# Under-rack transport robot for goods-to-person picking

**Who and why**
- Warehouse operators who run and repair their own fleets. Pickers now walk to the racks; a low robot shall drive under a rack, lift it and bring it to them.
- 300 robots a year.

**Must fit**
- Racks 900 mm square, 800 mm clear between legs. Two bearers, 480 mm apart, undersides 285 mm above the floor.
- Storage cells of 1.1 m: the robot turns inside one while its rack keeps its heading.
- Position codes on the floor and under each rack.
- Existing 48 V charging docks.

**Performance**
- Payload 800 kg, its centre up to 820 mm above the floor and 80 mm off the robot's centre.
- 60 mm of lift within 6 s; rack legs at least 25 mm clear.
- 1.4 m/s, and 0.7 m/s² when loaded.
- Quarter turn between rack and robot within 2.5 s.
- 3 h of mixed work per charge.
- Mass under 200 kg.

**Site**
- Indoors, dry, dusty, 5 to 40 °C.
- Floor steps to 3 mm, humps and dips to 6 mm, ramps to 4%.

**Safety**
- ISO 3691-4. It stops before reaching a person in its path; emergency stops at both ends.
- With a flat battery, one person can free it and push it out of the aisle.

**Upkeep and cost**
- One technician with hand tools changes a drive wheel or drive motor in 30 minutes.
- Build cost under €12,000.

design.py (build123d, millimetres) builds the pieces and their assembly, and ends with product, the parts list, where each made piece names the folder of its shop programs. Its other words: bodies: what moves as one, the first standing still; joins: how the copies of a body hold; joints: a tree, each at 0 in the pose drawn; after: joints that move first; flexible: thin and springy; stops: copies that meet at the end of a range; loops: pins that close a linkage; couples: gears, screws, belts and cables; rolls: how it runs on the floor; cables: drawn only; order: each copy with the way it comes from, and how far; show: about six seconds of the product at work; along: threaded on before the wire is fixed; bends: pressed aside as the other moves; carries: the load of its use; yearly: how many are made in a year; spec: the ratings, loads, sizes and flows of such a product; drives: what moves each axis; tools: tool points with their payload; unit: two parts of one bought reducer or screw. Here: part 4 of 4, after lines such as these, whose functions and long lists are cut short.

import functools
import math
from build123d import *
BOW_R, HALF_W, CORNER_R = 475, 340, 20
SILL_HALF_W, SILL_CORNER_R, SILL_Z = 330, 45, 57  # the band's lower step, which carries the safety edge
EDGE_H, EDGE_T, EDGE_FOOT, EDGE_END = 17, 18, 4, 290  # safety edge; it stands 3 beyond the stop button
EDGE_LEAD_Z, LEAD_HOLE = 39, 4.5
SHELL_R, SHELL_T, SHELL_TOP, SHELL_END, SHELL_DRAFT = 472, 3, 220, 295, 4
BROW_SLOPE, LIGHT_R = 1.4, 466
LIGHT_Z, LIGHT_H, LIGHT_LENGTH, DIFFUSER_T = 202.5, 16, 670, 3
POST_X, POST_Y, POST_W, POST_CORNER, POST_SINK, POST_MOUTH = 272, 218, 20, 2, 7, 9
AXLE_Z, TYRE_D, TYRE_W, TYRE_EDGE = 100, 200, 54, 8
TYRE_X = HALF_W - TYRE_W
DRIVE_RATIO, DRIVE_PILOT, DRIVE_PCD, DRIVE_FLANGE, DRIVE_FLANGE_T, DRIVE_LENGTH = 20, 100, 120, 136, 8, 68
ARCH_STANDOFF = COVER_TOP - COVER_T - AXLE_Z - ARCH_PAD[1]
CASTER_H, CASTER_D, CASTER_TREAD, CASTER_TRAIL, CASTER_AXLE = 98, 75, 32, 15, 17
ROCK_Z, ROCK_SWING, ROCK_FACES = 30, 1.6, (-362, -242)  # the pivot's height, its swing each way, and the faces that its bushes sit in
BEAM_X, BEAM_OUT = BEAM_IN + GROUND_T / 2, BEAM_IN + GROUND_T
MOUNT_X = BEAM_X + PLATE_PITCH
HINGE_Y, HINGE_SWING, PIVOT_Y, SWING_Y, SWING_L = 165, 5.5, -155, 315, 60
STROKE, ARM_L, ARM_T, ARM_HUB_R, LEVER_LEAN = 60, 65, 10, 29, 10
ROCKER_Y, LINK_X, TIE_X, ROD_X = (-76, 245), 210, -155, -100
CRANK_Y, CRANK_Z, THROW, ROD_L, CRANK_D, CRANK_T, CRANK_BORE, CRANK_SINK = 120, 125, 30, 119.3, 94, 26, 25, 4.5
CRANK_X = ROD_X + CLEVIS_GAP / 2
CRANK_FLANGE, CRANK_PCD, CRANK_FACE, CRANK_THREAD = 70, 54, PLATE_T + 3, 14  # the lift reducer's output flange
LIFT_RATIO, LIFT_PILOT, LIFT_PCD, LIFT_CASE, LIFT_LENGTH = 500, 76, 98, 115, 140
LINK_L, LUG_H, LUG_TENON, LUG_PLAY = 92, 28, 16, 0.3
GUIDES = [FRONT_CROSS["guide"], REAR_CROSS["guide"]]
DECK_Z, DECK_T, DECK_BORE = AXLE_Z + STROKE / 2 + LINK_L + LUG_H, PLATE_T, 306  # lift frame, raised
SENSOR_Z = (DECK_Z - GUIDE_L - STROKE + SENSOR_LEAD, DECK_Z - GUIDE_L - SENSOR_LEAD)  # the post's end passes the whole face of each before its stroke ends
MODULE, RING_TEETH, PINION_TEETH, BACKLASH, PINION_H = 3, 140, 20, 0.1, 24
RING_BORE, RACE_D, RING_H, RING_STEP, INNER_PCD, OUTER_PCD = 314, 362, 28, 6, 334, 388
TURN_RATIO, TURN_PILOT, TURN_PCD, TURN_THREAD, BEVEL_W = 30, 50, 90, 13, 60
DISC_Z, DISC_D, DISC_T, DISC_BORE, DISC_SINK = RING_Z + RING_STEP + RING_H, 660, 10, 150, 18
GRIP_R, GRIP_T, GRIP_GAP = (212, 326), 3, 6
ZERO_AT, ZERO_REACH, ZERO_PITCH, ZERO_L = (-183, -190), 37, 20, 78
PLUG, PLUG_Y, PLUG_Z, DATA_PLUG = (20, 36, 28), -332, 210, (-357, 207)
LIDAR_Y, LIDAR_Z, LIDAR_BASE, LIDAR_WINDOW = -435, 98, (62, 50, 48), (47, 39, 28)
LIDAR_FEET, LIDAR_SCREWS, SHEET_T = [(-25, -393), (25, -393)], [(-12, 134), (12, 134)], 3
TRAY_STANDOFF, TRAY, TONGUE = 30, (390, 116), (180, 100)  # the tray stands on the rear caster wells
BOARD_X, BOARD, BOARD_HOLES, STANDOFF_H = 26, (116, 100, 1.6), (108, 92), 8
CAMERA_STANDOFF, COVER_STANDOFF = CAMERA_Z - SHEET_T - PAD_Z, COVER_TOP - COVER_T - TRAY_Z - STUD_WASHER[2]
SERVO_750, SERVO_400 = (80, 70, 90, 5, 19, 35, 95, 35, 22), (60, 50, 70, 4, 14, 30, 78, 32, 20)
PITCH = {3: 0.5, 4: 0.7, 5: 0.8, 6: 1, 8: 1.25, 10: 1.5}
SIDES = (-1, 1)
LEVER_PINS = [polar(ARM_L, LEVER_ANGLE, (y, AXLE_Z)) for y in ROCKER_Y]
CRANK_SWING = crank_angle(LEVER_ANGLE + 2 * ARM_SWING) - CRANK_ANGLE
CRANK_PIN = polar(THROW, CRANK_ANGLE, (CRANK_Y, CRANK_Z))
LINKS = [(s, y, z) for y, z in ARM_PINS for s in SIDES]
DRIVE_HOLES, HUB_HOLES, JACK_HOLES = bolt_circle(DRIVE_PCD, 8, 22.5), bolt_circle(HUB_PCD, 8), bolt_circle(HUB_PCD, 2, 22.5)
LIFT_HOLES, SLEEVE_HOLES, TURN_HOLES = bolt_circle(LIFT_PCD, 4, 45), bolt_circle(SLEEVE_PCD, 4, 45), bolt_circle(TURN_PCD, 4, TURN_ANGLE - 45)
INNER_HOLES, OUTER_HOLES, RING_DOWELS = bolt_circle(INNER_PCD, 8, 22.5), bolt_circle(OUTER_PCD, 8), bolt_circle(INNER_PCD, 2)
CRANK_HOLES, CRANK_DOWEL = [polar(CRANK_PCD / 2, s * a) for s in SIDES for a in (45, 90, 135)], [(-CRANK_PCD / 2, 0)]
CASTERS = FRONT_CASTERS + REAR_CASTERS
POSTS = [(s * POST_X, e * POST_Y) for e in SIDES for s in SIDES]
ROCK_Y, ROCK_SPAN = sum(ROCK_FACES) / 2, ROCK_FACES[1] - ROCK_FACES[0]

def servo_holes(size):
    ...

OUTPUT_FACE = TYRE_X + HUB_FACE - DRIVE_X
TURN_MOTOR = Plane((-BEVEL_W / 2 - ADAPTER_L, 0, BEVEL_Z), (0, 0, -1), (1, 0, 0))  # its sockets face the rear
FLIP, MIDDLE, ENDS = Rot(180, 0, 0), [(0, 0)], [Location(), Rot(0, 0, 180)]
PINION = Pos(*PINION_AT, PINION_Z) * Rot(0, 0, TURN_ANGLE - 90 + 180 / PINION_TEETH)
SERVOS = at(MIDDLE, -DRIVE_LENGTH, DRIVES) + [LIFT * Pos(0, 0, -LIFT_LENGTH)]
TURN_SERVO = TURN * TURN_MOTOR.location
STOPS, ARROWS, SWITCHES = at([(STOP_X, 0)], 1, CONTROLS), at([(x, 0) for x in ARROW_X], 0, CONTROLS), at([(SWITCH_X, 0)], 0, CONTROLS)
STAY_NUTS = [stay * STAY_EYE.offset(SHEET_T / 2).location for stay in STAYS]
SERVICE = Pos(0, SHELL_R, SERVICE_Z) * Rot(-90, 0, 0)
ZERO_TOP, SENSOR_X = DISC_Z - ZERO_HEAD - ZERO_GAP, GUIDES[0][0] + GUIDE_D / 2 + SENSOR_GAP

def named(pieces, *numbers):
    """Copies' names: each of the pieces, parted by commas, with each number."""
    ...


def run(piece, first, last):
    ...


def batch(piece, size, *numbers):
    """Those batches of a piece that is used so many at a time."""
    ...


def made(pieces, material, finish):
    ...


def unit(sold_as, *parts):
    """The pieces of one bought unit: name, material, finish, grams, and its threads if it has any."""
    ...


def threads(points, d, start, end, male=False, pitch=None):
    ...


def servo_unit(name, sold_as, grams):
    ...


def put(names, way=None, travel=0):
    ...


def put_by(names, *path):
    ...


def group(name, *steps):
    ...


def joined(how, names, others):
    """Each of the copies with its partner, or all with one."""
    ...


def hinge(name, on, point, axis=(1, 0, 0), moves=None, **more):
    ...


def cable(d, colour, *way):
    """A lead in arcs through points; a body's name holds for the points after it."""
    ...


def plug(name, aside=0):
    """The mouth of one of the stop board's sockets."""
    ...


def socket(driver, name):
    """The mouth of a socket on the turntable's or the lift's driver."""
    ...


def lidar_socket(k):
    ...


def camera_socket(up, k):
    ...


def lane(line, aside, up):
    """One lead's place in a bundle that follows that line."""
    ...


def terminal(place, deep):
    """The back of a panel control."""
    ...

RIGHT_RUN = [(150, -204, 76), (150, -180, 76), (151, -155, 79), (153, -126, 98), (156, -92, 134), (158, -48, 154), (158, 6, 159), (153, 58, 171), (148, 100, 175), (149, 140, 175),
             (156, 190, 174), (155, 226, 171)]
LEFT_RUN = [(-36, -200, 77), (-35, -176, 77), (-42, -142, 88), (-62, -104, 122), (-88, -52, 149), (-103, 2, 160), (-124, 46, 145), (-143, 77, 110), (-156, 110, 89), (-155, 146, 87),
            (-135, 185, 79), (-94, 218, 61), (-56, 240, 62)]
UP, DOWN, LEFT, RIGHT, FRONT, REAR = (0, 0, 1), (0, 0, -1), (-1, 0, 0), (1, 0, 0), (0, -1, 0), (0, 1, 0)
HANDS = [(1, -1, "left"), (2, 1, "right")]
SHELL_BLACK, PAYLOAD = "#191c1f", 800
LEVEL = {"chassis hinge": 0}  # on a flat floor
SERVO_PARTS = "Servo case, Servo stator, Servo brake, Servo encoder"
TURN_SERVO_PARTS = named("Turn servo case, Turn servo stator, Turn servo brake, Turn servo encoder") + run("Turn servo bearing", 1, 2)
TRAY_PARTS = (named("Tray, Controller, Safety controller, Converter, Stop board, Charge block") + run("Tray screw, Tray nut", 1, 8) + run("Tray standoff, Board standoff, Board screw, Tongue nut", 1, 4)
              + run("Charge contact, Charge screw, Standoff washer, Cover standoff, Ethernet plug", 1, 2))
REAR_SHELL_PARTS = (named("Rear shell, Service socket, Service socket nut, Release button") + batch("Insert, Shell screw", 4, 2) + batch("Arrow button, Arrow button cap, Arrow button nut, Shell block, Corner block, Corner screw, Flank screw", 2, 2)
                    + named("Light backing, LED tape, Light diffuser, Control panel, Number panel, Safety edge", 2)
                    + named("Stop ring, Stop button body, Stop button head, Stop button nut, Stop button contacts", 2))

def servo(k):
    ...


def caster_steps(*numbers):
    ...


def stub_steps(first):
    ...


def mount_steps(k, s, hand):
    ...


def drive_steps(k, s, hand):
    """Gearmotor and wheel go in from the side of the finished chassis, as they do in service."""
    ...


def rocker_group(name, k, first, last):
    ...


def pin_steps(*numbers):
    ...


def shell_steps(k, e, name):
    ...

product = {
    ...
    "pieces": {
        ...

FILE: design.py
        **made("Front shell, Rear shell, Upper cover, Front cover", "ABS", SHELL_BLACK + " paint"),
        **made("Slot liner, Light backing, Control panel, Number panel, Shell block, Corner block", "ABS", "#111315 plastic"),
        **made("Light diffuser", "acrylic", "#b8ffd4 plastic"),
        **made("Drive mount, Pin seat, Link seat, Swing link, Gear seat, Lift link, Tie rod, Push rod, Rocker shaft, Rocker arm", "structural steel S355", "blackened steel"),
        **made("Left beam, Right beam", "structural steel S355", "#55595a paint"),
        **made("Lift frame, Lug", "structural steel S355", "black paint"),
        **made("Stub pin, Link pin, Axle pin, Clevis pin, Crank pin, Crank, Pinion", "alloy steel 42CrMo4", "blackened steel"),
        **made("Guide post", "stainless steel 303", "stainless steel"),
        **made("Front cross plate, Rear cross plate, Wheel hub, Guide sleeve", "aluminium 6061-T6", "aluminium"),
        **made("Top plate, Cover post", "aluminium 6061-T6", "black paint"),
        **made("Crank guard, Pinion guard", "PA12", "black plastic"),
        **made("Tyre", "rubber PU", "black rubber"),
        **made("Grip pad", "rubber NR", "black rubber"),
        **made("Tray, Camera plate, Lidar bracket, Shell stay, Sensor bracket", "steel DC01", "black paint"),
        **made("Stop board", "FR4", "green plastic"),

        **servo_unit("Servo", "brushless servo motor 48 V 750 W, 2.39 N m at 3000 rpm, 80 frame, with 24 V spring brake and encoder", (560, 1050, 720, 620, 90, 60)),
        **servo_unit("Turn servo", "brushless servo motor 48 V 400 W, 1.27 N m at 3000 rpm, 60 frame, with 24 V spring brake and encoder", (300, 320, 300, 360, 60, 30)),
        **unit("planetary wheel reducer 20:1, 90 frame, flange output on paired taper bearings, 120 N m",
               ("Drive reducer", "steel", "blackened steel", 2300, threads(servo_holes(SERVO_750), 5, -DRIVE_LENGTH, 12 - DRIVE_LENGTH)),
               ("Drive reducer output", "steel", "steel", 1500, threads(HUB_HOLES, 5, OUTPUT_FACE, OUTPUT_FACE - 12)),
               ("Drive reducer sun", "steel", "steel", 150), ("Wheel bearing", "steel", "steel", 280), ("Wheel seal", "rubber NBR", "black rubber", 25)),
        **unit("planetary reducer 500:1, three stages, 115 frame, flange output on paired taper bearings, 380 N m",
               ("Lift reducer", "steel", "blackened steel", 4700, threads(LIFT_HOLES, 10, 0, -20) + threads(servo_holes(SERVO_750), 5, -LIFT_LENGTH, 12 - LIFT_LENGTH)),
               ("Lift reducer output", "steel", "steel", 3400, threads(CRANK_HOLES, 8, CRANK_FACE, CRANK_FACE - CRANK_THREAD)),
               ("Lift reducer sun", "steel", "steel", 150), ("Lift bearing", "steel", "steel", 270)),

        **unit("right-angle planetary reducer 30:1, keyed shaft 20, 60 N m",
               ("Turn reducer", "aluminium", "aluminium", 750, threads(TURN_HOLES, 6, 0, -TURN_THREAD)),
               ("Turn bevel box", "aluminium", "black paint", 450, [{"male": False, "d": 4, "pitch": PITCH[4], "from": list(TURN_MOTOR.from_local_coords((*p, 0))),
                                                                   "to": list(TURN_MOTOR.from_local_coords((*p, 12)))} for p in servo_holes(SERVO_400)]),
               ("Turn reducer output", "steel", "steel", 850), ("Turn reducer input", "steel", "steel", 110)),
        **unit("four-point ball slewing bearing 314 x 426 x 34, sealed, external gear module 3 x 140",
               ("Slewing inner ring", "steel", "steel", 5300), ("Slewing ring gear", "steel", "blackened steel", 7200, threads(OUTER_HOLES, 8, RING_H, 0))),
        **unit("low twin-wheel swivel castor 75 mm, two polyurethane treads of 32 mm, 500 kg rolling and 750 kg standing",
               ("Caster plate", "steel", "zinc steel", 560), ("Caster fork", "steel", "zinc steel", 460), ("Caster wheels", "polyurethane", "dark grey rubber", 760)),
        **unit("rubber buffer 20 x 20, one stud M6 x 16", ("Hinge limiter", "rubber NR", "black rubber", 14, threads(MIDDLE, 6, 0, -16, True))),
        **{name: {"bought": "flanged composite bush 20 x 23 x 16.5, flange 30", "material": "mild steel strip with sintered bronze and PTFE lining", "finish": "tin-plated steel", "grams": 15.8}
           for name in ("Pivot bush", "Rocker bush", "Link bush")},
        **unit("flanged composite bush 12 x 14 x 12, flange 20", ("Axle bush", "mild steel strip with sintered bronze and PTFE lining", "tin-plated steel", 4.9)),
        **unit("wrapped composite bush 20 x 23 x 20", ("Guide bush", "mild steel strip with sintered bronze and PTFE lining", "tin-plated steel", 15)),
        "Circlip": {"bought": "shaft circlip DIN 471 20 x 1.2, groove 19 x 1.3", "material": "spring steel", "finish": "blackened spring steel", "grams": 1.3, "flexible": True},
        **unit("parallel key DIN6885 A 6 x 6 x 20, steel C45", ("Pinion key", "steel C45", "bright steel", 5)),
        **unit("thick washer DIN 7349, 5.3 x 15 x 2", ("Standoff washer", "steel", "zinc steel", 2.4)),

        **unit("LiFePO4 battery 48 V 20 Ah, 60 A, 120 A for 10 s, with protection board, thermistor, two keyed 120 A plugs for 16 mm2 and a data plug with a wake pair",
               ("Battery", "steel", "#cfcbbb paint", 11000), ("Battery plug", "PC", "#2c3192 plastic", 40), ("Battery data plug", "brass", "brass", 4)),
        **unit("servo driver 48 V, 20 A, 50 A peak, CAN, with two-channel safe torque off, brake output, brake release input and encoder output", ("Servo driver", "aluminium", "dark grey paint", 330)),
        **unit("upright servo driver 48 V, 12 A, 30 A peak, CAN, with two-channel safe torque off, brake output and seven keyed sockets on top", ("Slim driver", "aluminium", "dark grey paint", 300)),
        **unit("thermal pad 70 x 112 x 0.5, die-cut", ("Thermal pad", "silicone", "grey rubber", 10)),
        **unit("thermal pad 34 x 98 x 0.5, die-cut", ("Slim thermal pad", "silicone", "grey rubber", 4)),
        **unit("DC contactor 48 V 100 A, coil 24 V 3 W, with a mirror contact", ("Contactor", "PBT-GF30", "black plastic", 260)),
        **unit("MIDI fuse 58 V 100 A in its holder", ("Main fuse", "PBT-GF30", "black plastic", 70)),
        **unit("fuse box 58 V with a return bar and two feeds: blade fuses of 50, 50, 40 and 2 A on one, 10 and 2 A on the other", ("Fuse box", "PBT-GF30", "black plastic", 150)),
        **unit("configurable safety controller 24 V 5 W, category 4, 20 safe inputs, four test pulses, eight safe outputs, speed monitor for two encoders",
               ("Safety controller", "PC", "yellow plastic", 300)),
        **unit("RJ45 plug with boot, on its patch lead", ("Ethernet plug", "PC", "blue plastic", 3)),
        **unit("CAN input and output module 24 V 2 W, 16 channels, with audio output and 32 terminals, two of them potential-free", ("IO module", "ABS", "grey plastic", 110)),
        **unit("latching cable saddle 34 x 17, self-adhesive", ("Cable saddle", "pa66", "black plastic", 3)),
        **unit("speaker 52 mm, 8 ohm 3 W", ("Speaker", "steel", "black paint", 70)),
        **unit("fanless robot controller 24 V 20 W, with Wi-Fi, gyro, CAN, four Ethernet ports and two 24 V outputs of 0.5 A", ("Controller", "aluminium", "dark grey paint", 700)),
        **unit("DC-DC converter 48 V to 24 V, 150 W, potted, with flying leads", ("Converter", "aluminium", "aluminium", 320)),
        **unit("charging contact block 60 V 30 A, two poles", ("Charge block", "PA6-GF30", "black plastic", 160), ("Charge contact", "copper", "copper", 14)),
        **unit("2D safety lidar 24 V 4 W, Ethernet, with a supply socket, two self-testing zone outputs and switchable fields",
               ("Lidar", "aluminium", "black paint", 190, [{"male": False, "d": 4, "pitch": PITCH[4], "from": [x, LIDAR_BASE[1] / 2, z - LIDAR_Z],
                                                          "to": [x, LIDAR_BASE[1] / 2 - 9, z - LIDAR_Z]} for x, z in LIDAR_SCREWS]),
               ("Lidar window", "PC", "#1d4f73 plastic", 40)),
        **unit("code-reading camera 24 V 3 W, a supply socket and two Ethernet ports, with a ring of six LEDs", ("Camera", "aluminium", "black paint", 150), ("Camera lamp", "PC", "white plastic", 12)),
        **unit("inductive proximity sensor M8 x 1, 24 V, flush, range 2.5 mm", ("Lift sensor", "brass", "nickel", 12, threads(MIDDLE, 8, 0, -30, True, 1))),
        **unit("inductive proximity sensor M12 x 1, 24 V, range 4 mm, with indicator plug",
               ("Zero sensor", "brass", "nickel", 35, threads(MIDDLE, 12, 0, -60, True, 1)), ("Zero sensor plug", "PC", "#20e070 plastic", 5)),
        **unit("LED tape 24 V 5 W, green, 10 x 650, potted flat, self-adhesive", ("LED tape", "PET", "white plastic", 14)),
        **unit("safety edge 17 x 18, two normally closed channels, self-adhesive", ("Safety edge", "rubber EPDM", "#24272b rubber", 215)),
        **unit("yellow ring for a 16 mm stop button, 42 mm", ("Stop ring", "PC", "yellow plastic", 1.5)),
        **unit("low emergency stop button 16 mm, 30 mm head, twist release, 3 NC",
               ("Stop button body", "pa6", "black plastic", 5, threads(MIDDLE, 16, -9.5, -0.5, True, 1)), ("Stop button head", "pa6", "red plastic", 6),
               ("Stop button nut", "pa6", "grey plastic", 1.5, threads(MIDDLE, 16, 0, 4, pitch=1)), ("Stop button contacts", "pa6", "grey plastic", 5)),
        **unit("panel push button 12 mm, momentary, black cap, 2 A",
               ("Arrow button", "stainless steel 304", "stainless steel", 5, threads(MIDDLE, 12, 0, -12, True, 0.75)), ("Arrow button cap", "pa6", "black plastic", 0.5),
               ("Arrow button nut", "brass", "nickel", 1.1, threads(MIDDLE, 12, 0, 3, pitch=0.75))),
        **unit("snap-in rocker switch 15 x 10.5, blue, 1-pole, 3 A", ("Switch housing", "pa66", "black plastic", 1.4), ("Switch rocker", "pa66", "#1c4fd0 plastic", 0.5)),
        **unit("snap-in push button 15 x 10.5, momentary, black, 1 NO, 3 A", ("Release button", "pa66", "black plastic", 1.9)),
        **{name: {"bought": f"male-female hexagon standoff M{d} x {h}", "material": "steel", "finish": "zinc steel", "threads": threads(MIDDLE, d, 0, -2 * d, True) + threads(MIDDLE, d, h, h - 2.2 * d)}
           for name, d, h in (("Board standoff", 3, STANDOFF_H), ("Tray standoff", 5, TRAY_STANDOFF), ("Cover standoff", 5, COVER_STANDOFF), ("Camera standoff", 5, CAMERA_STANDOFF),
                                 ("Arch standoff", 5, ARCH_STANDOFF))},

        # Screws, set screws and plain nuts in metal take medium threadlocker.
        **{name: {"bought": sold_as} for sold_as, names in {
            "ISO4762 M3x6": "Board screw", "ISO4762 M4x10": "Tray screw, Speaker screw, Lidar screw", "ISO4762 M4x12": "Driver screw, Stay screw, Guard screw",
            "ISO4762 M4x16": "Turn servo screw, Camera screw", "ISO4762 M5x10": "Charge screw", "ISO4762 M5x12": "Foot screw, Sensor bracket screw",
            "ISO4762 M5x16": "Stub screw, Servo screw, Axle screw", "ISO4762 M5x20": "Wheel screw, Shell screw", "ISO4762 M6x16": "Battery screw",
            "ISO4762 M6x20": "Sleeve screw, Post screw", "ISO4762 M6x25": "Turn reducer screw", "ISO4762 M8x20": "Caster screw", "ISO4762 M8x25": "Drive screw, Guide screw",
            "ISO4762 M8x30": "Seat screw, Beam screw, Ring screw, Crank screw", "ISO4762 M10x25": "Gear seat screw", "ISO4762 M10x45": "Mount screw", "ISO7380 M6x8": "Zero target",
            "CLINCH M4": "Tray nut, Stay nut", "CLINCH M5": "Tongue nut", "ISO2338 10x30": "Beam dowel", "JACK 5.5x2.1": "Service socket",
            "ISO4032 M4": "Camera nut", "ISO4035 M8x1": "Lift sensor nut, Service socket nut", "ISO4035 M12x1": "Sensor nut", "ISO2338 8x20": "Dowel", "INSERT M5x10": "Insert"}.items() for name in names.split(", ")},
        **{name: {"bought": sold_as, "finish": "blackened steel"} for name, sold_as in {
            "Flank screw": "ISO4762 M4x10", "Corner screw": "TAPPING 2.9x9.5", "Cover screw": "ISO7380 M5x12", "Top plate screw": "ISO10642 M8x30"}.items()},
    },
    "bodies": {
        "main frame": ["Main frame-1"],
        "sub frame": named("Sub frame, Upper cover") + TRAY_PARTS + REAR_SHELL_PARTS + run("Stub screw", 5, 8) + run("Seat screw", 1, 8) + run("Hinge limiter, Cover screw", 1, 4)
        + run("Pin seat, Link seat, Slim driver, Slim thermal pad", 1, 2) + run("Pivot bush", 5, 6)
        + run("Stub pin, Caster plate, Cover post, Post screw, Shell stay, Stay screw, Stay nut", 3, 4) + run("Caster screw", 9, 16) + run("Driver screw", 5, 8) + run("Foot screw", 15, 18),
        "front axle": ["Front axle-1"] + run("Axle bush, Caster plate, Thermal pad, Servo driver", 1, 2) + run("Caster screw", 1, 8) + run("Driver screw", 1, 4),
        **{f"{hand} wheel": named("Drive reducer output, Wheel hub, Tyre", k) + batch("Wheel screw", 8, k) for k, _, hand in HANDS},
        **{f"{hand} rotor": named("Servo rotor, Drive reducer sun", k) for k, _, hand in HANDS},
        **{f"caster {k} swivel": named("Caster fork", k) for k in range(1, 5)},
        **{f"caster {k} wheels": named("Caster wheels", k) for k in range(1, 5)},
        "platform": named("Left beam, Right beam, Front cross plate, Rear cross plate, Gear seat, Lift reducer, Crank guard") + named(SERVO_PARTS, 3) + batch("Servo bearing", 2, 3) + batch("Servo screw", 4, 3)
        + run("Beam screw, Beam dowel", 1, 8) + run("Lift bearing, Guide sleeve, Lift sensor, Lift sensor nut", 1, 2) + run("Guide bush, Rocker bush", 1, 4) + run("Sleeve screw", 1, 8) + named("Pivot bush", 1, 2, 7, 8)
        + run("Gear seat screw", 1, 6) + run("Dowel", 7, 8) + run("Guard screw", 1, 2) + run("Cable saddle", 1, 4),
        **{f"{hand} swing link": [f"Swing link-{k}", f"Stub pin-{4 + k}", f"Link pin-{k}", f"Circlip-{13 + k}"] + batch("Stub screw", 2, 4 + k, 6 + k) for k, _, hand in HANDS},
        "lift rotor": ["Servo rotor-3", "Lift reducer sun-1"],
        "lift crank": named("Lift reducer output, Crank, Crank pin") + run("Crank screw", 1, 6) + ["Dowel-9", "Circlip-12"],
        "push rod": ["Push rod-1"] + run("Link bush", 11, 12),
        "front rocker": ["Rocker shaft-1"] + run("Rocker arm", 1, 6) + named("Clevis pin, Circlip", 1, 2, 9),
        "rear rocker": ["Rocker shaft-2"] + run("Rocker arm", 7, 14) + named("Clevis pin, Circlip", 3, 4, 10, 11),
        "tie rod": ["Tie rod-1"] + run("Link bush", 9, 10),
        **{f"lift link {k}": [f"Lift link-{k}"] + named("Link bush", k, k + 4) for k in range(1, 5)},
        "lift frame": named("Lift frame, Pinion guard, Turn reducer, Turn bevel box, Slewing inner ring, Sensor bracket, Zero sensor, Zero sensor plug") + TURN_SERVO_PARTS + run("Lug, Ring screw", 1, 8)
        + run("Guide post, Guide screw, Sensor bracket screw, Sensor nut", 1, 2) + run("Turn reducer screw, Turn servo screw", 1, 4) + run("Clevis pin, Circlip", 5, 8) + run("Dowel", 5, 6) + run("Guard screw", 3, 4),
        "turn rotor": named("Turn servo rotor, Turn reducer input"),
        "pinion": named("Turn reducer output, Pinion key, Pinion") + ["Circlip-13"],
        "turntable": named("Slewing ring gear, Top plate, Zero target") + run("Top plate screw", 1, 8) + run("Grip pad", 1, 4),
    },
    "joins": [
        *joined("press", run("Pivot bush", 1, 8), named("Left beam, Right beam") + run("Drive mount, Link seat", 1, 2) + named("Left beam, Right beam")),
        *joined("press", run("Axle bush", 1, 2), "Front axle-1"),
        *joined("press", run("Rocker bush", 1, 4), named("Left beam, Right beam", 1, 1)),
        *joined("press", run("Link bush", 1, 12), 2 * run("Lift link", 1, 4) + named("Tie rod, Push rod", 1, 1)),
        *joined("press", run("Guide bush", 1, 4), named("Guide sleeve", 1, 1, 2, 2)),
        *joined("press", run("Dowel", 1, 9), 4 * ["Main frame-1"] + named("Lift frame, Rear cross plate", 1, 1) + ["Lift reducer output-1"]),
        *joined("press", run("Beam dowel", 1, 8), 2 * named("Front cross plate, Rear cross plate", 1, 1)),
        ["Crank pin-1", "Crank-1", "press"],
        *joined("press", run("Tray nut", 1, 8) + run("Tongue nut, Stay nut", 1, 4), 12 * ["Tray-1"] + run("Shell stay", 1, 4)),  # clinched
        *joined("glue", run("Cable saddle", 1, 4), 2 * ["Front cross plate-1"] + ["Rear cross plate-1", "Servo case-3"]),
        *joined("weld", run("Rocker arm", 1, 14), 6 * ["Rocker shaft-1"] + 8 * ["Rocker shaft-2"]),  # MAG fillets on the outer faces of each fork
        *joined("weld", run("Lug", 1, 8), "Lift frame-1"),  # MAG fillets round the tenons
        *joined("overmould", run("Tyre", 1, 2), run("Wheel hub", 1, 2)),
        *joined("glue", run("Grip pad", 1, 4), "Top plate-1"),
        *joined("glue", run("Slot liner", 1, 2), "Front shell-1"),
        *[join for k, name in ((1, "Front shell-1"), (2, "Rear shell-1"))
          for join in joined("glue", named("Light backing, Control panel, Number panel", k) + batch("Shell block, Corner block", 2, k), name)],
        *joined("glue", run("LED tape, Light diffuser", 1, 2), run("Light backing, LED tape", 1, 2)),
        *joined("glue", run("Safety edge", 1, 2), named("Main frame, Sub frame")),
        *joined("press", named("Insert", 2, 3, 6, 7, 1, 4, 5, 8), run("Shell block, Corner block", 1, 4)),  # knurled and melted in
        *joined("snap", named("Switch housing, Release button"), run("Control panel", 1, 2)),
        *joined("snap", run("Ethernet plug", 1, 2), "Controller-1"),
    ],
    "joints": [
        *[hinge(f"{hand} wheel", "main frame", (s * (TYRE_X + TYRE_W / 2), 0, AXLE_Z)) for _, s, hand in HANDS],
        *[hinge(f"{hand} rotor", "main frame", SERVOS[k - 1].position) for k, _, hand in HANDS],
        hinge("chassis hinge", "main frame", (0, HINGE_Y, AXLE_Z), moves="sub frame", range=[-HINGE_SWING, HINGE_SWING]),
        hinge("front axle", "main frame", (0, ROCK_Y, ROCK_Z), REAR, range=[-ROCK_SWING, ROCK_SWING]),  # keeps both tyres loaded where the floor rises or dips on one side
        *[hinge(f"caster {k} swivel", "front axle" if y < 0 else "sub frame", (x, y, CASTER_H - 12), UP) for k, (x, y) in enumerate(CASTERS, 1)],
        *[hinge(f"caster {k} wheels", f"caster {k} swivel", (x, y + CASTER_TRAIL, CASTER_D / 2)) for k, (x, y) in enumerate(CASTERS, 1)],
        hinge("platform", "main frame", (0, PIVOT_Y, AXLE_Z)),
        *[hinge(f"{hand} swing link", "sub frame", (s * MOUNT_X, SWING_Y, AXLE_Z)) for _, s, hand in HANDS],
        hinge("lift crank", "platform", (CRANK_X, CRANK_Y, CRANK_Z), range=[0, round(CRANK_SWING, 1)], after=LEVEL),
        hinge("lift rotor", "platform", SERVOS[2].position),
        hinge("push rod", "lift crank", (ROD_X, *CRANK_PIN)),
        *[hinge(f"{end} rocker", "platform", (0, y, AXLE_Z)) for end, y in zip(("front", "rear"), ROCKER_Y)],
        hinge("tie rod", "rear rocker", (TIE_X, *LEVER_PINS[1])),
        *[hinge(f"lift link {k}", "front rocker" if y < 0 else "rear rocker", (s * LINK_X, y, z)) for k, (s, y, z) in enumerate(LINKS, 1)],
        {"name": "lift", "type": "slide", "on": "platform", "moves": "lift frame", "at": [0, 0, DECK_Z], "axis": UP, "range": [-STROKE, 0], "after": LEVEL},
        hinge("turntable", "lift frame", (0, 0, DISC_Z), UP),
        hinge("pinion", "lift frame", PINION.position, UP),
        hinge("turn rotor", "lift frame", TURN_SERVO.position),
    ],
    "loops": [
        *[{"between": [f"{hand} swing link", "platform"], "at": [s * BEAM_X, SWING_Y, AXLE_Z + SWING_L], "axis": RIGHT} for _, s, hand in HANDS],
        {"between": ["push rod", "rear rocker"], "at": [ROD_X, *LEVER_PINS[1]], "axis": RIGHT},
        {"between": ["tie rod", "front rocker"], "at": [TIE_X, *LEVER_PINS[0]], "axis": RIGHT},
        *[{"between": [f"lift link {k}", "lift frame"], "at": [s * LINK_X, y, z + LINK_L], "axis": RIGHT} for k, (s, y, z) in enumerate(LINKS, 1)],
    ],
    "stops": [*[{"joint": "chassis hinge", "at": s * HINGE_SWING, "between": ["Sub frame-1", "Drive mount-1"]} for s in SIDES],
              *[{"joint": "front axle", "at": s * ROCK_SWING, "between": named("Front axle, Main frame")} for s in SIDES]],
    "bends": [[f"Hinge limiter-{k}", f"Drive mount-{(k + 1) // 2}"] for k in range(1, 5)],
    "couples": [
        *[{"follows": f"{hand} rotor", "drive": f"{hand} wheel", "ratio": DRIVE_RATIO, "between": named("Drive reducer sun, Drive reducer output", k), "unit": True} for k, _, hand in HANDS],
        {"follows": "lift rotor", "drive": "lift crank", "ratio": LIFT_RATIO, "between": named("Lift reducer sun, Lift reducer output"), "unit": True},
        {"follows": "pinion", "drive": "turntable", "ratio": -RING_TEETH / PINION_TEETH, "between": named("Pinion, Slewing ring gear")},
        {"follows": "turn rotor", "drive": "pinion", "ratio": TURN_RATIO, "between": named("Turn reducer input, Turn reducer output"), "unit": True},
    ],
    "drives": [
        *[{"joint": f"{hand} wheel", "by": named("Servo stator, Servo rotor", k), "rated": 45, "peak": 100, "speed": 900, "brake": True} for k, _, hand in HANDS],
        {"joint": "lift crank", "by": named("Servo stator, Servo rotor", 3), "rated": 380, "peak": 490, "speed": 35, "brake": True},  # the driver keeps to the reducer's limits; a stroke takes 5 s
        {"joint": "turntable", "by": named("Turn servo stator, Turn servo rotor"), "rated": 200, "peak": 400, "speed": 85, "brake": True},
    ],
    "rolls": {"along": FRONT, "wheels": [[f"{hand} wheel", f"Tyre-{k}"] for k, _, hand in HANDS] + [[f"caster {k} wheels", f"Caster wheels-{k}"] for k in range(1, 5)]},
    "tools": [{"on": "Top plate-1", "at": [0, 0, DISC_Z + DISC_T + GRIP_T], "payload_kg": PAYLOAD}],
    "carries": [{"on": run("Grip pad", 1, 4), "newtons": round(9.81 * PAYLOAD)}],
    # 48 V main, 100 A, in 16 mm2: battery's right plug, main fuse, contactor, fuse box, and back from its return bar. Every other lead holds both poles.
    # It carries 39 A with both wheels at rated torque and 83 A at their peak; the lift runs only at rest, and the turntable adds 10 A.
    # 48 V drive rail: 50 A in 6 mm2 to each wheel's driver (18 A rated, 40 A peak), 40 A in 4 mm2 to the two slim drivers (lift 7 A and 10 A, turntable 10 A and 20 A).
    # 48 V branch, 10 A: from the main fuse through the fuse box to the converter. Charging, 15 A: rear contacts to the battery's left plug, dead until its protection board sees a charger.
    # 48 V precharge: both cores of its lead, one from the branch and one from the drive rail, have a 2 A blade in the fuse box; a slow 315 mA fuse on the stop board guards the resistor.
    # 24 V rail, 6 A: converter to the stop board, which clamps it and has a fuse, a socket and a lead for the controller (3 A), the IO module (2 A), the lidar (1 A) and the cameras (1 A).
    # The safety controller (3 A) and the brake release (2 A) are fed through diodes from that rail or from the service socket.
    # The servo drivers work the wheels, the left slim driver the turntable and the right one the lift; each has one lead for motor and brake and one for the encoder.
    # Control leads run from the safety controller to both slim drivers, and from the lift's on to the wheels'. They hold CAN, both channels of safe torque off, the brakes' supply and release
    # and the wheels' encoder pulses, and no core that is always live. CAN comes from the controller to the turntable's driver, and goes on from the left wheel's to the IO module.
    # Safety controller: each stop button, each safety edge and the lidar's zone outputs come on a lead of their own, in two channels with different test pulses.
    # A person in the lidar's field, 1.8 m long at full speed and switched by the wheels' speed, ramps the drives down, and then torque goes off and the brakes close.
    # A button or an edge takes torque and brake supply away at once and opens the contactor. That latches until both rear buttons are pressed, with the mirror contact showing it open;
    # the stop board's first relay then precharges the drive rail. Nothing scans to the rear, so the robot turns on the spot, and reversing faster than 0.1 m/s trips the stop.
    # Held alone, a rear arrow button lets it creep off a pressed edge.
    # The wheels' brakes open for pushing only while the release button is held and the stop board's second relay, in series with it, is closed. That relay's coil is fed by a safe output
    # through the third contact of both stop buttons. The safety controller gives it, with torque off, for 20 s from each fresh press, drops it on an edge, and reads back button and relay.
    # Controller: lidar and cameras on Ethernet, and the rear light, 0.2 A, on one of its 24 V outputs by way of the stop board. The rear arrow buttons are inputs of the safety controller.
    # IO module: lift and zero sensors, front arrow buttons, front light, speaker and battery data.
    # The front switch closes the wake pair of the battery's data lead, which the cells feed; both leads meet on the IO module's two potential-free terminals.
    "cables": [
        cable(8, "red", "main frame", (91, -341, 196), (94, -346, 161), (109, -367, 113), (112, -371, 78)),  # battery to main fuse
        cable(8, "red", "main frame", (112, -399, 78), (111, -400, 110), (97, -408, 124), (78, -419, 123), (66, -426, 108)),  # main fuse to contactor
        cable(8, "red", "main frame", (66, -402, 108), (78, -395, 143), (132, -361, 153), (129, -320, 120), (125, -314, 104)),  # contactor to fuse box
        cable(4, "red", "main frame", (118, -399, 72), (141, -388, 70), (132, -342, 61), (130, -324, 70)),  # branch ahead of the contactor
        cable(8, "black", "main frame", (91, -323, 196), (93, -322, 165), (99, -316, 129), (101, -314, 104)),  # battery's return
        cable(10, "red", "main frame", (126, -284, 104), (134, -280, 124), "front axle", (168, -268, 145), (193, -266, 146.5)),  # right driver
        cable(10, "red", "main frame", (99, -271, 104), (105, -263, 120), (90, -237, 152), (-3, -228, 144), (-59, -228, 110), (-90, -231, 110), (-138, -232, 130),
              "front axle", (-175, -261, 145), (-193, -266, 146.5)),  # left driver
        cable(9, "red", "main frame", (131, -260, 83), (138, -240, 72), "platform", *lane(RIGHT_RUN, 5, -3), "sub frame", (168, 252, 170), (202, 299, 184), (212, 311, 178),
              socket("lift", "supply in")),  # lift driver
        cable(9, "red", "sub frame", socket("lift", "supply out"), (211, 348, 181), (174, 342, 202), (20, 330, 202), (-161, 325, 206), (-196, 325, 182),
              socket("turn", "supply in")),  # turntable driver
        cable(5, "red", "main frame", (110, -263, 98), (112, -248, 89), (137, -216, 71), "platform", *lane(RIGHT_RUN, -11, -4), "sub frame", (143, 259, 147), (86, 295, 129),
              (64, 338, 123), (40, 345, 122)),  # converter
        cable(4, "orange", "main frame", (116, -263, 101), (119, -243, 89), (133, -220, 81), "platform", *lane(RIGHT_RUN, -10, 3), "sub frame", (122, 261, 181), (80, 287, 192),
              (66, 304, 181), plug("precharge")),  # precharge
        cable(4, "grey", "sub frame", (-40, 345, 122), (-60, 322, 123), (-40, 295, 126), (0, 266, 165), (-6, 288, 185), plug("supply")),  # 24 V to the stop board
        cable(3, "grey", "sub frame", plug("controller"), (-28, 353, 172), (-37, 353, 176), (-46, 353, 176)),  # controller
        cable(5, "grey", "sub frame", plug("safety"), (75, 343, 187), (70, 283, 191), (101, 273, 182), (114, 306, 178)),  # safety controller
        cable(4, "grey", "main frame", (-158, -382, 88), (-156, -370, 121), (-160, -301, 122), (-155, -245, 122), (-136, -227, 93), (-103, -225, 87), (-49, -210, 86), "platform",
              *lane(LEFT_RUN, -5, 5), "sub frame", (-30, 265, 66), (8, 268, 119), (4, 277, 180), (4, 296, 182), plug("front")),  # IO module
        cable(3, "grey", "main frame", lidar_socket(1), (-8, -384, 112), (-43, -376, 112), (-111, -378, 130), (-148, -361, 132), (-149, -290, 134), (-141, -234, 108),
              (-98, -225, 101), (-54, -217, 84), "platform", *lane(LEFT_RUN, -10, 3), "sub frame", (-48, 262, 76), (-46, 274, 120), (-42, 279, 180), (-30, 314, 189),
              plug("lidar")),  # lidar's supply
        cable(3, "grey", "sub frame", plug("upper camera"), (23, 300, 184), (38, 260, 188), "platform", (56, 198, 185), (58, 140, 186), (58, 91, 186), "main frame", (57, 30, 178),
              (47, 4, 176), camera_socket(1, 1)),  # upper camera's supply
        cable(3, "grey", "sub frame", plug("lower camera"), (37, 300, 184), (47, 260, 188), "platform", (61, 198, 185), (62, 140, 186), (62, 91, 186), "main frame", (60, 32, 170),
              (48, 4, 138), camera_socket(-1, 1)),  # lower camera's supply
        cable(8, "orange", "main frame", (-151, PLUG_Y, 196), (-152, -321, 170), (-158, -273, 153), (-155, -239, 146), (-125, -217, 105), (-78, -231, 90), (-58, -227, 84),
              "platform", *lane(LEFT_RUN, -4.5, -3.5), "sub frame", (-35, 265, 57), (-23, 329, 71), (-31, 401, 86), (-84, 437, 96), (-100, 445, 132), (-79, 441, 164),
              (-45, 438, 166)),  # charging
        cable(7, "green", "sub frame", (145, 396, 178), (182, 425, 182), (212, 397, 185), (209, 363, 169), socket("lift", "control 2")),  # control leads
        cable(7, "green", "sub frame", (116, 396, 178), (104, 416, 203), (97, 415, 211), (49, 364, 220), (-40, 336, 201), (-169, 335, 204), (-210, 335, 184),
              socket("turn", "control 1")),
        cable(7, "green", "front axle", (193, -314, 146.5), (167, -308, 143), "main frame", (147, -276, 122), (130, -243, 92), "platform", *lane(RIGHT_RUN, -4, -3.5), "sub frame",
              (157, 257, 174), (178, 296, 195), (198, 323, 181), socket("lift", "control 1")),
        cable(7, "green", "front axle", (204, -321, 146.5), (194, -356, 142), "main frame", (128, -384, 117), (57, -372, 144), (-136, -378, 140),
              "front axle", (-193, -353, 145), (-204, -321, 146.5)),
        cable(4, "green", "sub frame", (-46, 365, 173), (-18, 368, 200), (-46, 367, 220), (-147, 351, 203), (-206, 319, 210), (-220, 316, 179), socket("turn", "CAN")),  # CAN from the controller
        cable(4, "green", "front axle", (-220, -321, 146.5), (-212, -351, 138), "main frame", (-173, -378, 111), (-167, -382, 88)),  # CAN to the IO module
        cable(11, "black", "main frame", (-126, -12, 147), (-123, -43, 147), (-113, -116, 138), (-158, -154, 119), (-198, -160, 132), (-221, -172, 167), (-223, -211, 197),
              "front axle", (-216, -245, 192), (-210, -266, 152.5)),  # left motor and brake
        cable(4, "white", "main frame", (-78, -7, 141), (-78, -30, 144), (-83, -84, 178), (-119, -133, 164), (-146, -171, 159), (-156, -212, 171), (-172, -252, 196),
              "front axle", (-193, -264, 180), (-199, -266, 152.5)),  # left encoder
        cable(11, "black", "main frame", (130, -12, 147), (131, -36, 147), (138, -87, 145), (140, -113, 129), "platform", (144, -135, 110), (162, -155, 93), (188, -165, 90),
              "main frame", (216, -171, 107), (233, -172, 142), (231, -188, 180), (223, -220, 196), "front axle", (217, -251, 186), (214, -266, 152.5)),  # right motor and brake
        cable(4, "white", "main frame", (78, -7, 141), (80, -50, 137), (91, -111, 116), (99, -155, 81), (121, -210, 84), (144, -244, 114), (135, -265, 168), (150, -280, 203),
              "front axle", (186, -271, 190), (200, -266, 152.5)),  # right encoder
        cable(11, "black", "platform", (179, 132, 172), (176, 158, 172), (179, 196, 173), "sub frame", (204, 258, 193), (213, 277, 187), socket("lift", "motor")),  # lift motor and brake
        cable(4, "white", "platform", (233, 127, 166), (227, 145, 168), (198, 157, 177), (181, 175, 182), (176, 224, 174), "sub frame", (191, 260, 168), (203, 287, 165),
              socket("lift", "encoder")),  # lift encoder
        cable(9, "black", "lift frame", (31, -147.4, 187), (28, -128, 183), "platform", (-42, -90, 138), (-70, -74, 139), *lane(LEFT_RUN, 5, -3)[4:], "sub frame", (-17, 265, 83),
              (-17, 281, 139), (-65, 301, 158), (-116, 302, 168), (-174, 302, 184), (-196, 301, 173), socket("turn", "motor")),  # turn motor and brake, with a loop for the stroke
        cable(4, "white", "lift frame", (-18, -155.4, 187), (-20, -139, 185), "platform", (-47, -104, 153), (-67, -80, 152), *lane(LEFT_RUN, 6, 5)[4:], "sub frame", (-31, 266, 86),
              (-32, 279, 143), (-71, 300, 168), (-160, 301, 192), (-211, 297, 179), socket("turn", "encoder")),  # turn encoder
        cable(4, "grey", "main frame", (87, -402, 76), (93, -400, 76), (105, -344, 80), (141, -316, 109), (138, -265, 100), (144, -239, 103), "platform", *lane(RIGHT_RUN, 12.5, -2),
              "sub frame", (170, 244, 162), (166, 306, 161)),  # contactor's coil and mirror contact
        cable(5, "yellow", "main frame", lidar_socket(2), (20, -389, 112), (45, -376, 112), (83, -367, 109), (112, -325, 112), (119, -264, 111), (139, -228, 91), "platform",
              *lane(RIGHT_RUN, -3.5, 4), "sub frame", (137, 264, 177), (132, 306, 178)),  # lidar's zone outputs and field inputs
        cable(4, "yellow", "main frame", terminal(STOPS[0], 28), (-234, -367, 87), (-205, -368, 98), (-151, -370, 103), (-20, -384, 104), (85, -367, 101), (114, -337, 107),
              (124, -265, 115), (145, -228, 88), "platform", *lane(RIGHT_RUN, 3, 5), "sub frame", (149, 263, 178), (145, 306, 178)),  # front stop button
        cable(4, "yellow", "main frame", (0, -BOW_R, EDGE_LEAD_Z), (0, -468, EDGE_LEAD_Z), (0, -460, EDGE_LEAD_Z), (35, -420, 42), (43, -390, 52), (68, -380, 60), (86, -361, 64),
              (84, -304, 61), (93, -248, 70), (136, -232, 76), "platform", *lane(RIGHT_RUN, 9, 5), "sub frame", (168, 270, 178), (158, 306, 178)),  # front safety edge
        cable(4, "yellow", "sub frame", terminal(STOPS[1], 28), (235, 367, 88), (218, 375, 115), (190, 421, 148), (171, 414, 159), (168, 396, 161)),  # rear stop button
        cable(4, "yellow", "sub frame", (0, BOW_R, EDGE_LEAD_Z), (0, 468, EDGE_LEAD_Z), (0, 462, EDGE_LEAD_Z), (7, 442, 46), (51, 434, 90), (102, 430, 138), (112, 412, 159),
              (114, 396, 161)),  # rear safety edge
        cable(3, "black", "sub frame", terminal(ARROWS[2], 18), (210, 380, 95), (200, 400, 125), (172, 426, 150), (157, 413, 160), (154, 396, 161)),  # rear arrow buttons
        cable(3, "black", "sub frame", terminal(ARROWS[3], 18), (196, 389, 96), (186, 408, 125), (160, 430, 148), (145, 414, 160), (142, 396, 161)),
        cable(3, "black", "sub frame", terminal(SWITCHES[1], 10.5), (179, 399, 106), (153, 428, 128), (107, 419, 170), (70, 398, 184), plug("panel")),  # brake release button
        cable(3, "black", "sub frame", terminal(SERVICE, 13), (8, 440, 119), (75, 438, 128), (98, 436, 150), (74, 430, 183), (48, 400, 184), plug("service")),  # service socket
        cable(3, "black", "sub frame", (0, LIGHT_R - SHELL_T, LIGHT_Z), (0, 441, 202), (-3, 402, 191), plug("light")),  # rear light
        cable(5, "blue", "main frame", lidar_socket(0), (-21, -388, 114), (-42, -378, 121), (-112, -382, 132), (-147, -363, 138), (-151, -290, 142), (-141, -235, 114),
              (-98, -231, 102), (-51, -225, 91), "platform", *lane(LEFT_RUN, 0.5, 4), "sub frame", (-32, 264, 72), (-36, 336, 89), (-48, 400, 108), (-92, 424, 115),
              (-119, 442, 146), (-114, 432, 168), (-110, 413, 173)),  # lidar's Ethernet
        cable(5, "blue", "sub frame", (-90, 413, 173), (-79, 440, 196), (-61, 430, 213), (-16, 330, 213), (26, 270, 197), "platform", (50, 198, 183), (53, 141, 186), (49, 90, 185),
              "main frame", (56, 48, 177), (45, 20, 176), camera_socket(1, 2)),  # upper camera's Ethernet
        cable(4, "blue", "main frame", camera_socket(1, 0), (44, -15, 171), (52, -15, 153), (44, -15, 136), camera_socket(-1, 0)),  # lower camera's Ethernet
        cable(2.5, "beige", "main frame", (96.5, -357, 207), (125, -353, 208), (160, -335, 212), (180, -335, 198), (159, -364, 165), (89, -377, 166), (-57, -369, 142),
              (-112, -380, 112), (-117, -382, 88)),  # battery data
        cable(3, "black", "lift frame", (*ZERO_AT, ZERO_TOP - ZERO_L - 14), (-182, -199, 184), (-178, -222, 178), "main frame", (-171, -318, 137), (-153, -372, 113),
              (-149, -382, 88)),  # zero sensor, with a loop for the stroke
        cable(3, "black", "platform", (SENSOR_X + 35, GUIDES[0][1], SENSOR_Z[0]), (-66, -198, 81), "main frame", (-81, -218, 73), (-131, -228, 72), (-146, -249, 112),
              (-148, -330, 117), (-143, -370, 109), (-140, -382, 88)),  # lower lift sensor
        cable(3, "black", "platform", (SENSOR_X + 35, GUIDES[0][1], SENSOR_Z[1]), (-53, -203, 140), "main frame", (-76, -232, 145), (-143, -238, 142), (-144, -269, 125),
              (-145, -323, 122), (-141, -372, 112), (-131, -382, 88)),  # upper lift sensor
        cable(3, "black", "main frame", (-83, -412, 60), (-92, -413, 61), (-106, -431, 93), (-111, -418, 104), (-117, -402, 88)),  # speaker
        cable(3, "black", "main frame", terminal(ARROWS[0], 18), (-211, -382, 89), (-183, -387, 110), (-156, -399, 106), (-149, -402, 88)),  # front arrow buttons
        cable(3, "black", "main frame", terminal(ARROWS[1], 18), (-197, -393, 89), (-178, -393, 103), (-164, -399, 101), (-158, -402, 88)),
        cable(3, "black", "main frame", terminal(SWITCHES[0], 10.5), (-178, -409, 90), (-160, -407, 103), (-141, -399, 110), (-125, -387, 104), (-120, -382, 88)),  # front switch
        cable(3, "black", "main frame", (0, SHELL_T - LIGHT_R, LIGHT_Z), (-3, -444, 202), (-41, -407, 192), (-117, -403, 139), (-130, -402, 88)),  # front light
    ],
    "order": [
        group("front axle", put("Front axle-1"), *[put(f"{piece}-{k}", (0, e, 0), 30) for piece in ("Axle bush", "Axle pin") for k, e in enumerate(SIDES, 1)], *caster_steps(1, 2)),
        put("Main frame-1"), put("@front axle", DOWN, 120), put(run("Axle screw", 1, 4), DOWN, 50), put(run("Dowel", 1, 4), UP, 80),

        *[step for hand in HANDS for step in mount_steps(*hand)], put(run("Mount screw", 1, 10), UP, 160),
        group("cameras", put("Camera plate-1"), put(named("Camera, Camera lamp", 1), UP, 20), put(run("Camera screw", 1, 2), UP, 70), put(named("Camera, Camera lamp", 2), DOWN, 120),
              put(run("Camera nut", 1, 2), DOWN, 120)),
        put(run("Camera standoff", 1, 4), UP, 140), put("@cameras", UP, 140), put(run("Foot screw", 1, 4), UP, 180),
        *[group(f"{hand} link seat", put(f"Link seat-{k}"), put(f"Pivot bush-{4 + k}", (s, 0, 0), 30)) for k, s, hand in HANDS],
        group("sub frame", put("Sub frame-1"), *caster_steps(3, 4), put(run("Hinge limiter", 1, 4), UP, 100), put(run("Pin seat", 1, 2), UP, 80),
              *[put(f"@{hand} link seat", UP, 90) for _, _, hand in HANDS], put(run("Seat screw", 1, 8), UP, 110)),
        put("@sub frame", DOWN, 130), *stub_steps(3),

        rocker_group("front rocker", 1, 1, 6), rocker_group("rear rocker", 2, 7, 14),
        *[group(f"link {k}", put(f"Lift link-{k}"), put(named("Link bush", k, k + 4), RIGHT, 30)) for k in range(1, 5)],
        group("tie rod", put("Tie rod-1"), put(run("Link bush", 9, 10), RIGHT, 30)),
        group("push rod", put("Push rod-1"), put(run("Link bush", 11, 12), RIGHT, 30)),
        group("linkage", put("@rear rocker"), put("@push rod", UP, 70), *pin_steps(11), put("@tie rod", UP, 70), *pin_steps(10), put("@front rocker", DOWN, 120), *pin_steps(9),
              *[put(f"@link {k}", UP, 130) for k in range(1, 5)], *pin_steps(1, 2, 3, 4)),
        group("crank", put("Crank-1"), put("Crank pin-1", RIGHT, 60)),
        group("lift drive", put("Gear seat-1"), put(named("Lift reducer, Lift reducer output, Lift reducer sun") + run("Lift bearing", 1, 2), RIGHT, 80), put(run("Gear seat screw", 1, 4), LEFT, 90),
              put(servo(3), RIGHT, 45), put(batch("Servo screw", 4, 3), RIGHT, 170), put("Dowel-9", LEFT, 40), put("@crank", LEFT, 50), put(run("Crank screw", 1, 6), LEFT, 80)),
        *[group(f"{end} plate", put(f"{end.title()} cross plate-1"), *[put(batch("Beam dowel", 2, k + s + 1), (s, 0, 0), 30) for s in SIDES]) for k, end in ((1, "front"), (2, "rear"))],
        *[group(f"{hand} beam", put(f"{hand.title()} beam-1"), put(named("Pivot bush", k, 6 + k), (s, 0, 0), 30), put(batch("Rocker bush", 2, k), (-s, 0, 0), 30)) for k, s, hand in HANDS],
        *[group(f"sleeve {k}", put(f"Guide sleeve-{k}"), *[put(name, UP, 60) for name in batch("Guide bush", 2, k)]) for k in (1, 2)],
        group("platform", put("@rear plate"), put("@sleeve 2", UP, 30), put(batch("Sleeve screw", 4, 2), UP, 150), put(run("Dowel", 7, 8), UP, 140),
              put("@lift drive", UP, 140), put(run("Gear seat screw", 5, 6), DOWN, 60),
              put("@right beam", RIGHT, 40), put_by("@front plate", [-20, 0, 0], [0, -110, 0]), put(batch("Beam screw", 4, 2), RIGHT, 50),
              put("@sleeve 1", UP, 150), put(batch("Sleeve screw", 4, 1), UP, 170), put(run("Lift sensor", 1, 2), RIGHT, 60), put(run("Lift sensor nut", 1, 2), RIGHT, 60), put(run("Cable saddle", 1, 4), UP, 160),
              put_by("@linkage", [-28, 0, 0], [0, 0, 160]), put_by("Circlip-12", [-10, 0, 0], [0, 0, 130]), put("@left beam", LEFT, 40), put(batch("Beam screw", 4, 1), LEFT, 50),
              put("Crank guard-1", UP, 160), put(run("Guard screw", 1, 2), UP, 160),
              *[put(f"Swing link-{k}", (s, 0, 0), 20) for k, s, _ in HANDS], *stub_steps(7), *[put_by(f"Circlip-{13 + k}", [-10 * s, 0, 0], [0, 60, 0]) for k, s, _ in HANDS]),
        put("@platform", UP, 180), *stub_steps(1), *stub_steps(5),

        group("turn drive", put(named("Turn reducer, Turn bevel box, Turn reducer output, Turn reducer input")), put(TURN_SERVO_PARTS + ["Turn servo rotor-1"], LEFT, 50),
              put(run("Turn servo screw", 1, 4), LEFT, 150), put("Pinion key-1", -Plane(PINION).x_dir, 30)),
        group("zero sensor", put(named("Zero sensor, Zero sensor plug")), put("Sensor nut-1", UP, 45), put("Sensor bracket-1", UP, 40), put("Sensor nut-2", UP, 35)),
        group("lift frame", put("Lift frame-1"), put(run("Lug", 1, 8), DOWN, 20), put(run("Guide post", 1, 2), DOWN, 60), put(run("Guide screw", 1, 2), UP, 30), put(run("Dowel", 5, 6), UP, 30),
              put("@turn drive", DOWN, 180), put(run("Turn reducer screw", 1, 4), UP, 60), put(named("Slewing inner ring, Slewing ring gear"), UP, 45), put(run("Ring screw", 1, 8), UP, 55),
              put("Pinion-1", UP, 40), put("Circlip-13", UP, 15), put("Pinion guard-1", UP, 45), put(run("Guard screw", 3, 4), UP, 55),
              put("@zero sensor", FRONT, 120), put(run("Sensor bracket screw", 1, 2), UP, 55)),
        put("@lift frame", UP, 130), *pin_steps(5, 6, 7, 8),

        put(run("Thermal pad", 1, 2), FRONT, 250), put(run("Servo driver", 1, 2), FRONT, 250), put(run("Slim thermal pad", 1, 2), UP, 270), put(run("Slim driver", 1, 2), UP, 270),
        put(run("Driver screw", 1, 8), UP, 270), put(run("Tray standoff", 1, 4), UP, 210),
        put(named("Contactor, Main fuse, Fuse box, IO module, Speaker"), UP, 270), put(run("Foot screw", 5, 12) + run("Speaker screw", 1, 4), UP, 270),
        group("lidar", put("Lidar bracket-1"), put(named("Lidar, Lidar window"), FRONT, 20), put(run("Lidar screw", 1, 2), REAR, 40)),
        put("@lidar", UP, 270), put(run("Foot screw", 13, 14), UP, 270),
        group("tray", put("Tray-1"), put(run("Tray nut", 1, 6) + run("Tongue nut", 1, 4), DOWN, 110), put(run("Tray nut", 7, 8), UP, 20),
              put("Converter-1", DOWN, 110), put(run("Tray screw", 7, 8), DOWN, 120),
              put(run("Standoff washer", 1, 2), UP, 20), put(run("Board standoff", 1, 4) + run("Cover standoff", 1, 2), UP, 20), put("Stop board-1", UP, 90), put(run("Board screw", 1, 4), UP, 90),
              put(named("Controller, Safety controller"), UP, 90), put(run("Tray screw", 1, 6), UP, 100), put(["Charge block-1"] + run("Charge contact", 1, 2), UP, 90), put(run("Charge screw", 1, 2), UP, 100)),
        put("@tray", UP, 270), put(run("Foot screw", 15, 18), UP, 270), put(run("Ethernet plug", 1, 2), REAR, 110),
        put(named("Battery, Battery data plug") + run("Battery plug", 1, 2), UP, 270), put(run("Battery screw", 1, 4), UP, 280),

        *[step for k, (_, y) in enumerate(POSTS, 1) for step in (
            group(f"stay {k}", put(f"Shell stay-{k}"), put(f"Stay nut-{k}", Plane(STAY_NUTS[k - 1]).z_dir, 20)),
            group(f"post {k}", put(f"Cover post-{k}"), put(f"@stay {k}", (0, y / POST_Y, 0), 20), put(f"Stay screw-{k}", (0, y / POST_Y, 0), 110)),
            put(f"@post {k}", UP, 270), put(f"Post screw-{k}", DOWN, 60))],
        *shell_steps(1, -1, "front"), *shell_steps(2, 1, "rear"),
        *[step for hand in HANDS for step in drive_steps(*hand)],
        put(run("Arch standoff", 1, 2), UP, 180), put(named("Upper cover, Front cover"), UP, 240), put(run("Cover screw", 1, 8), UP, 90),
        group("top plate", put("Top plate-1"), put("Zero target-1", DOWN, 20), put(run("Grip pad", 1, 4), UP, 10)),
        put("@top plate", UP, 30), put(run("Top plate screw", 1, 8), UP, 45),
    ],
    "show": [
        {"move": {"lift crank": round(CRANK_SWING, 1), **LEVEL}, "seconds": 1.2},
        {"move": {"roll": 400}, "seconds": 1.3},
        {"move": {"lift crank": 0, **LEVEL}, "seconds": 1.2},
        {"move": {"turntable": 180}, "seconds": 2.1},
        {"move": {"roll": 700}, "seconds": 1.3},
    ],
    "spec": {"grams": 150000, "volts": 48, "size": [2 * (SILL_HALF_W + EDGE_T), 2 * (BOW_R + EDGE_T), DISC_Z + DISC_T + GRIP_T]},
}
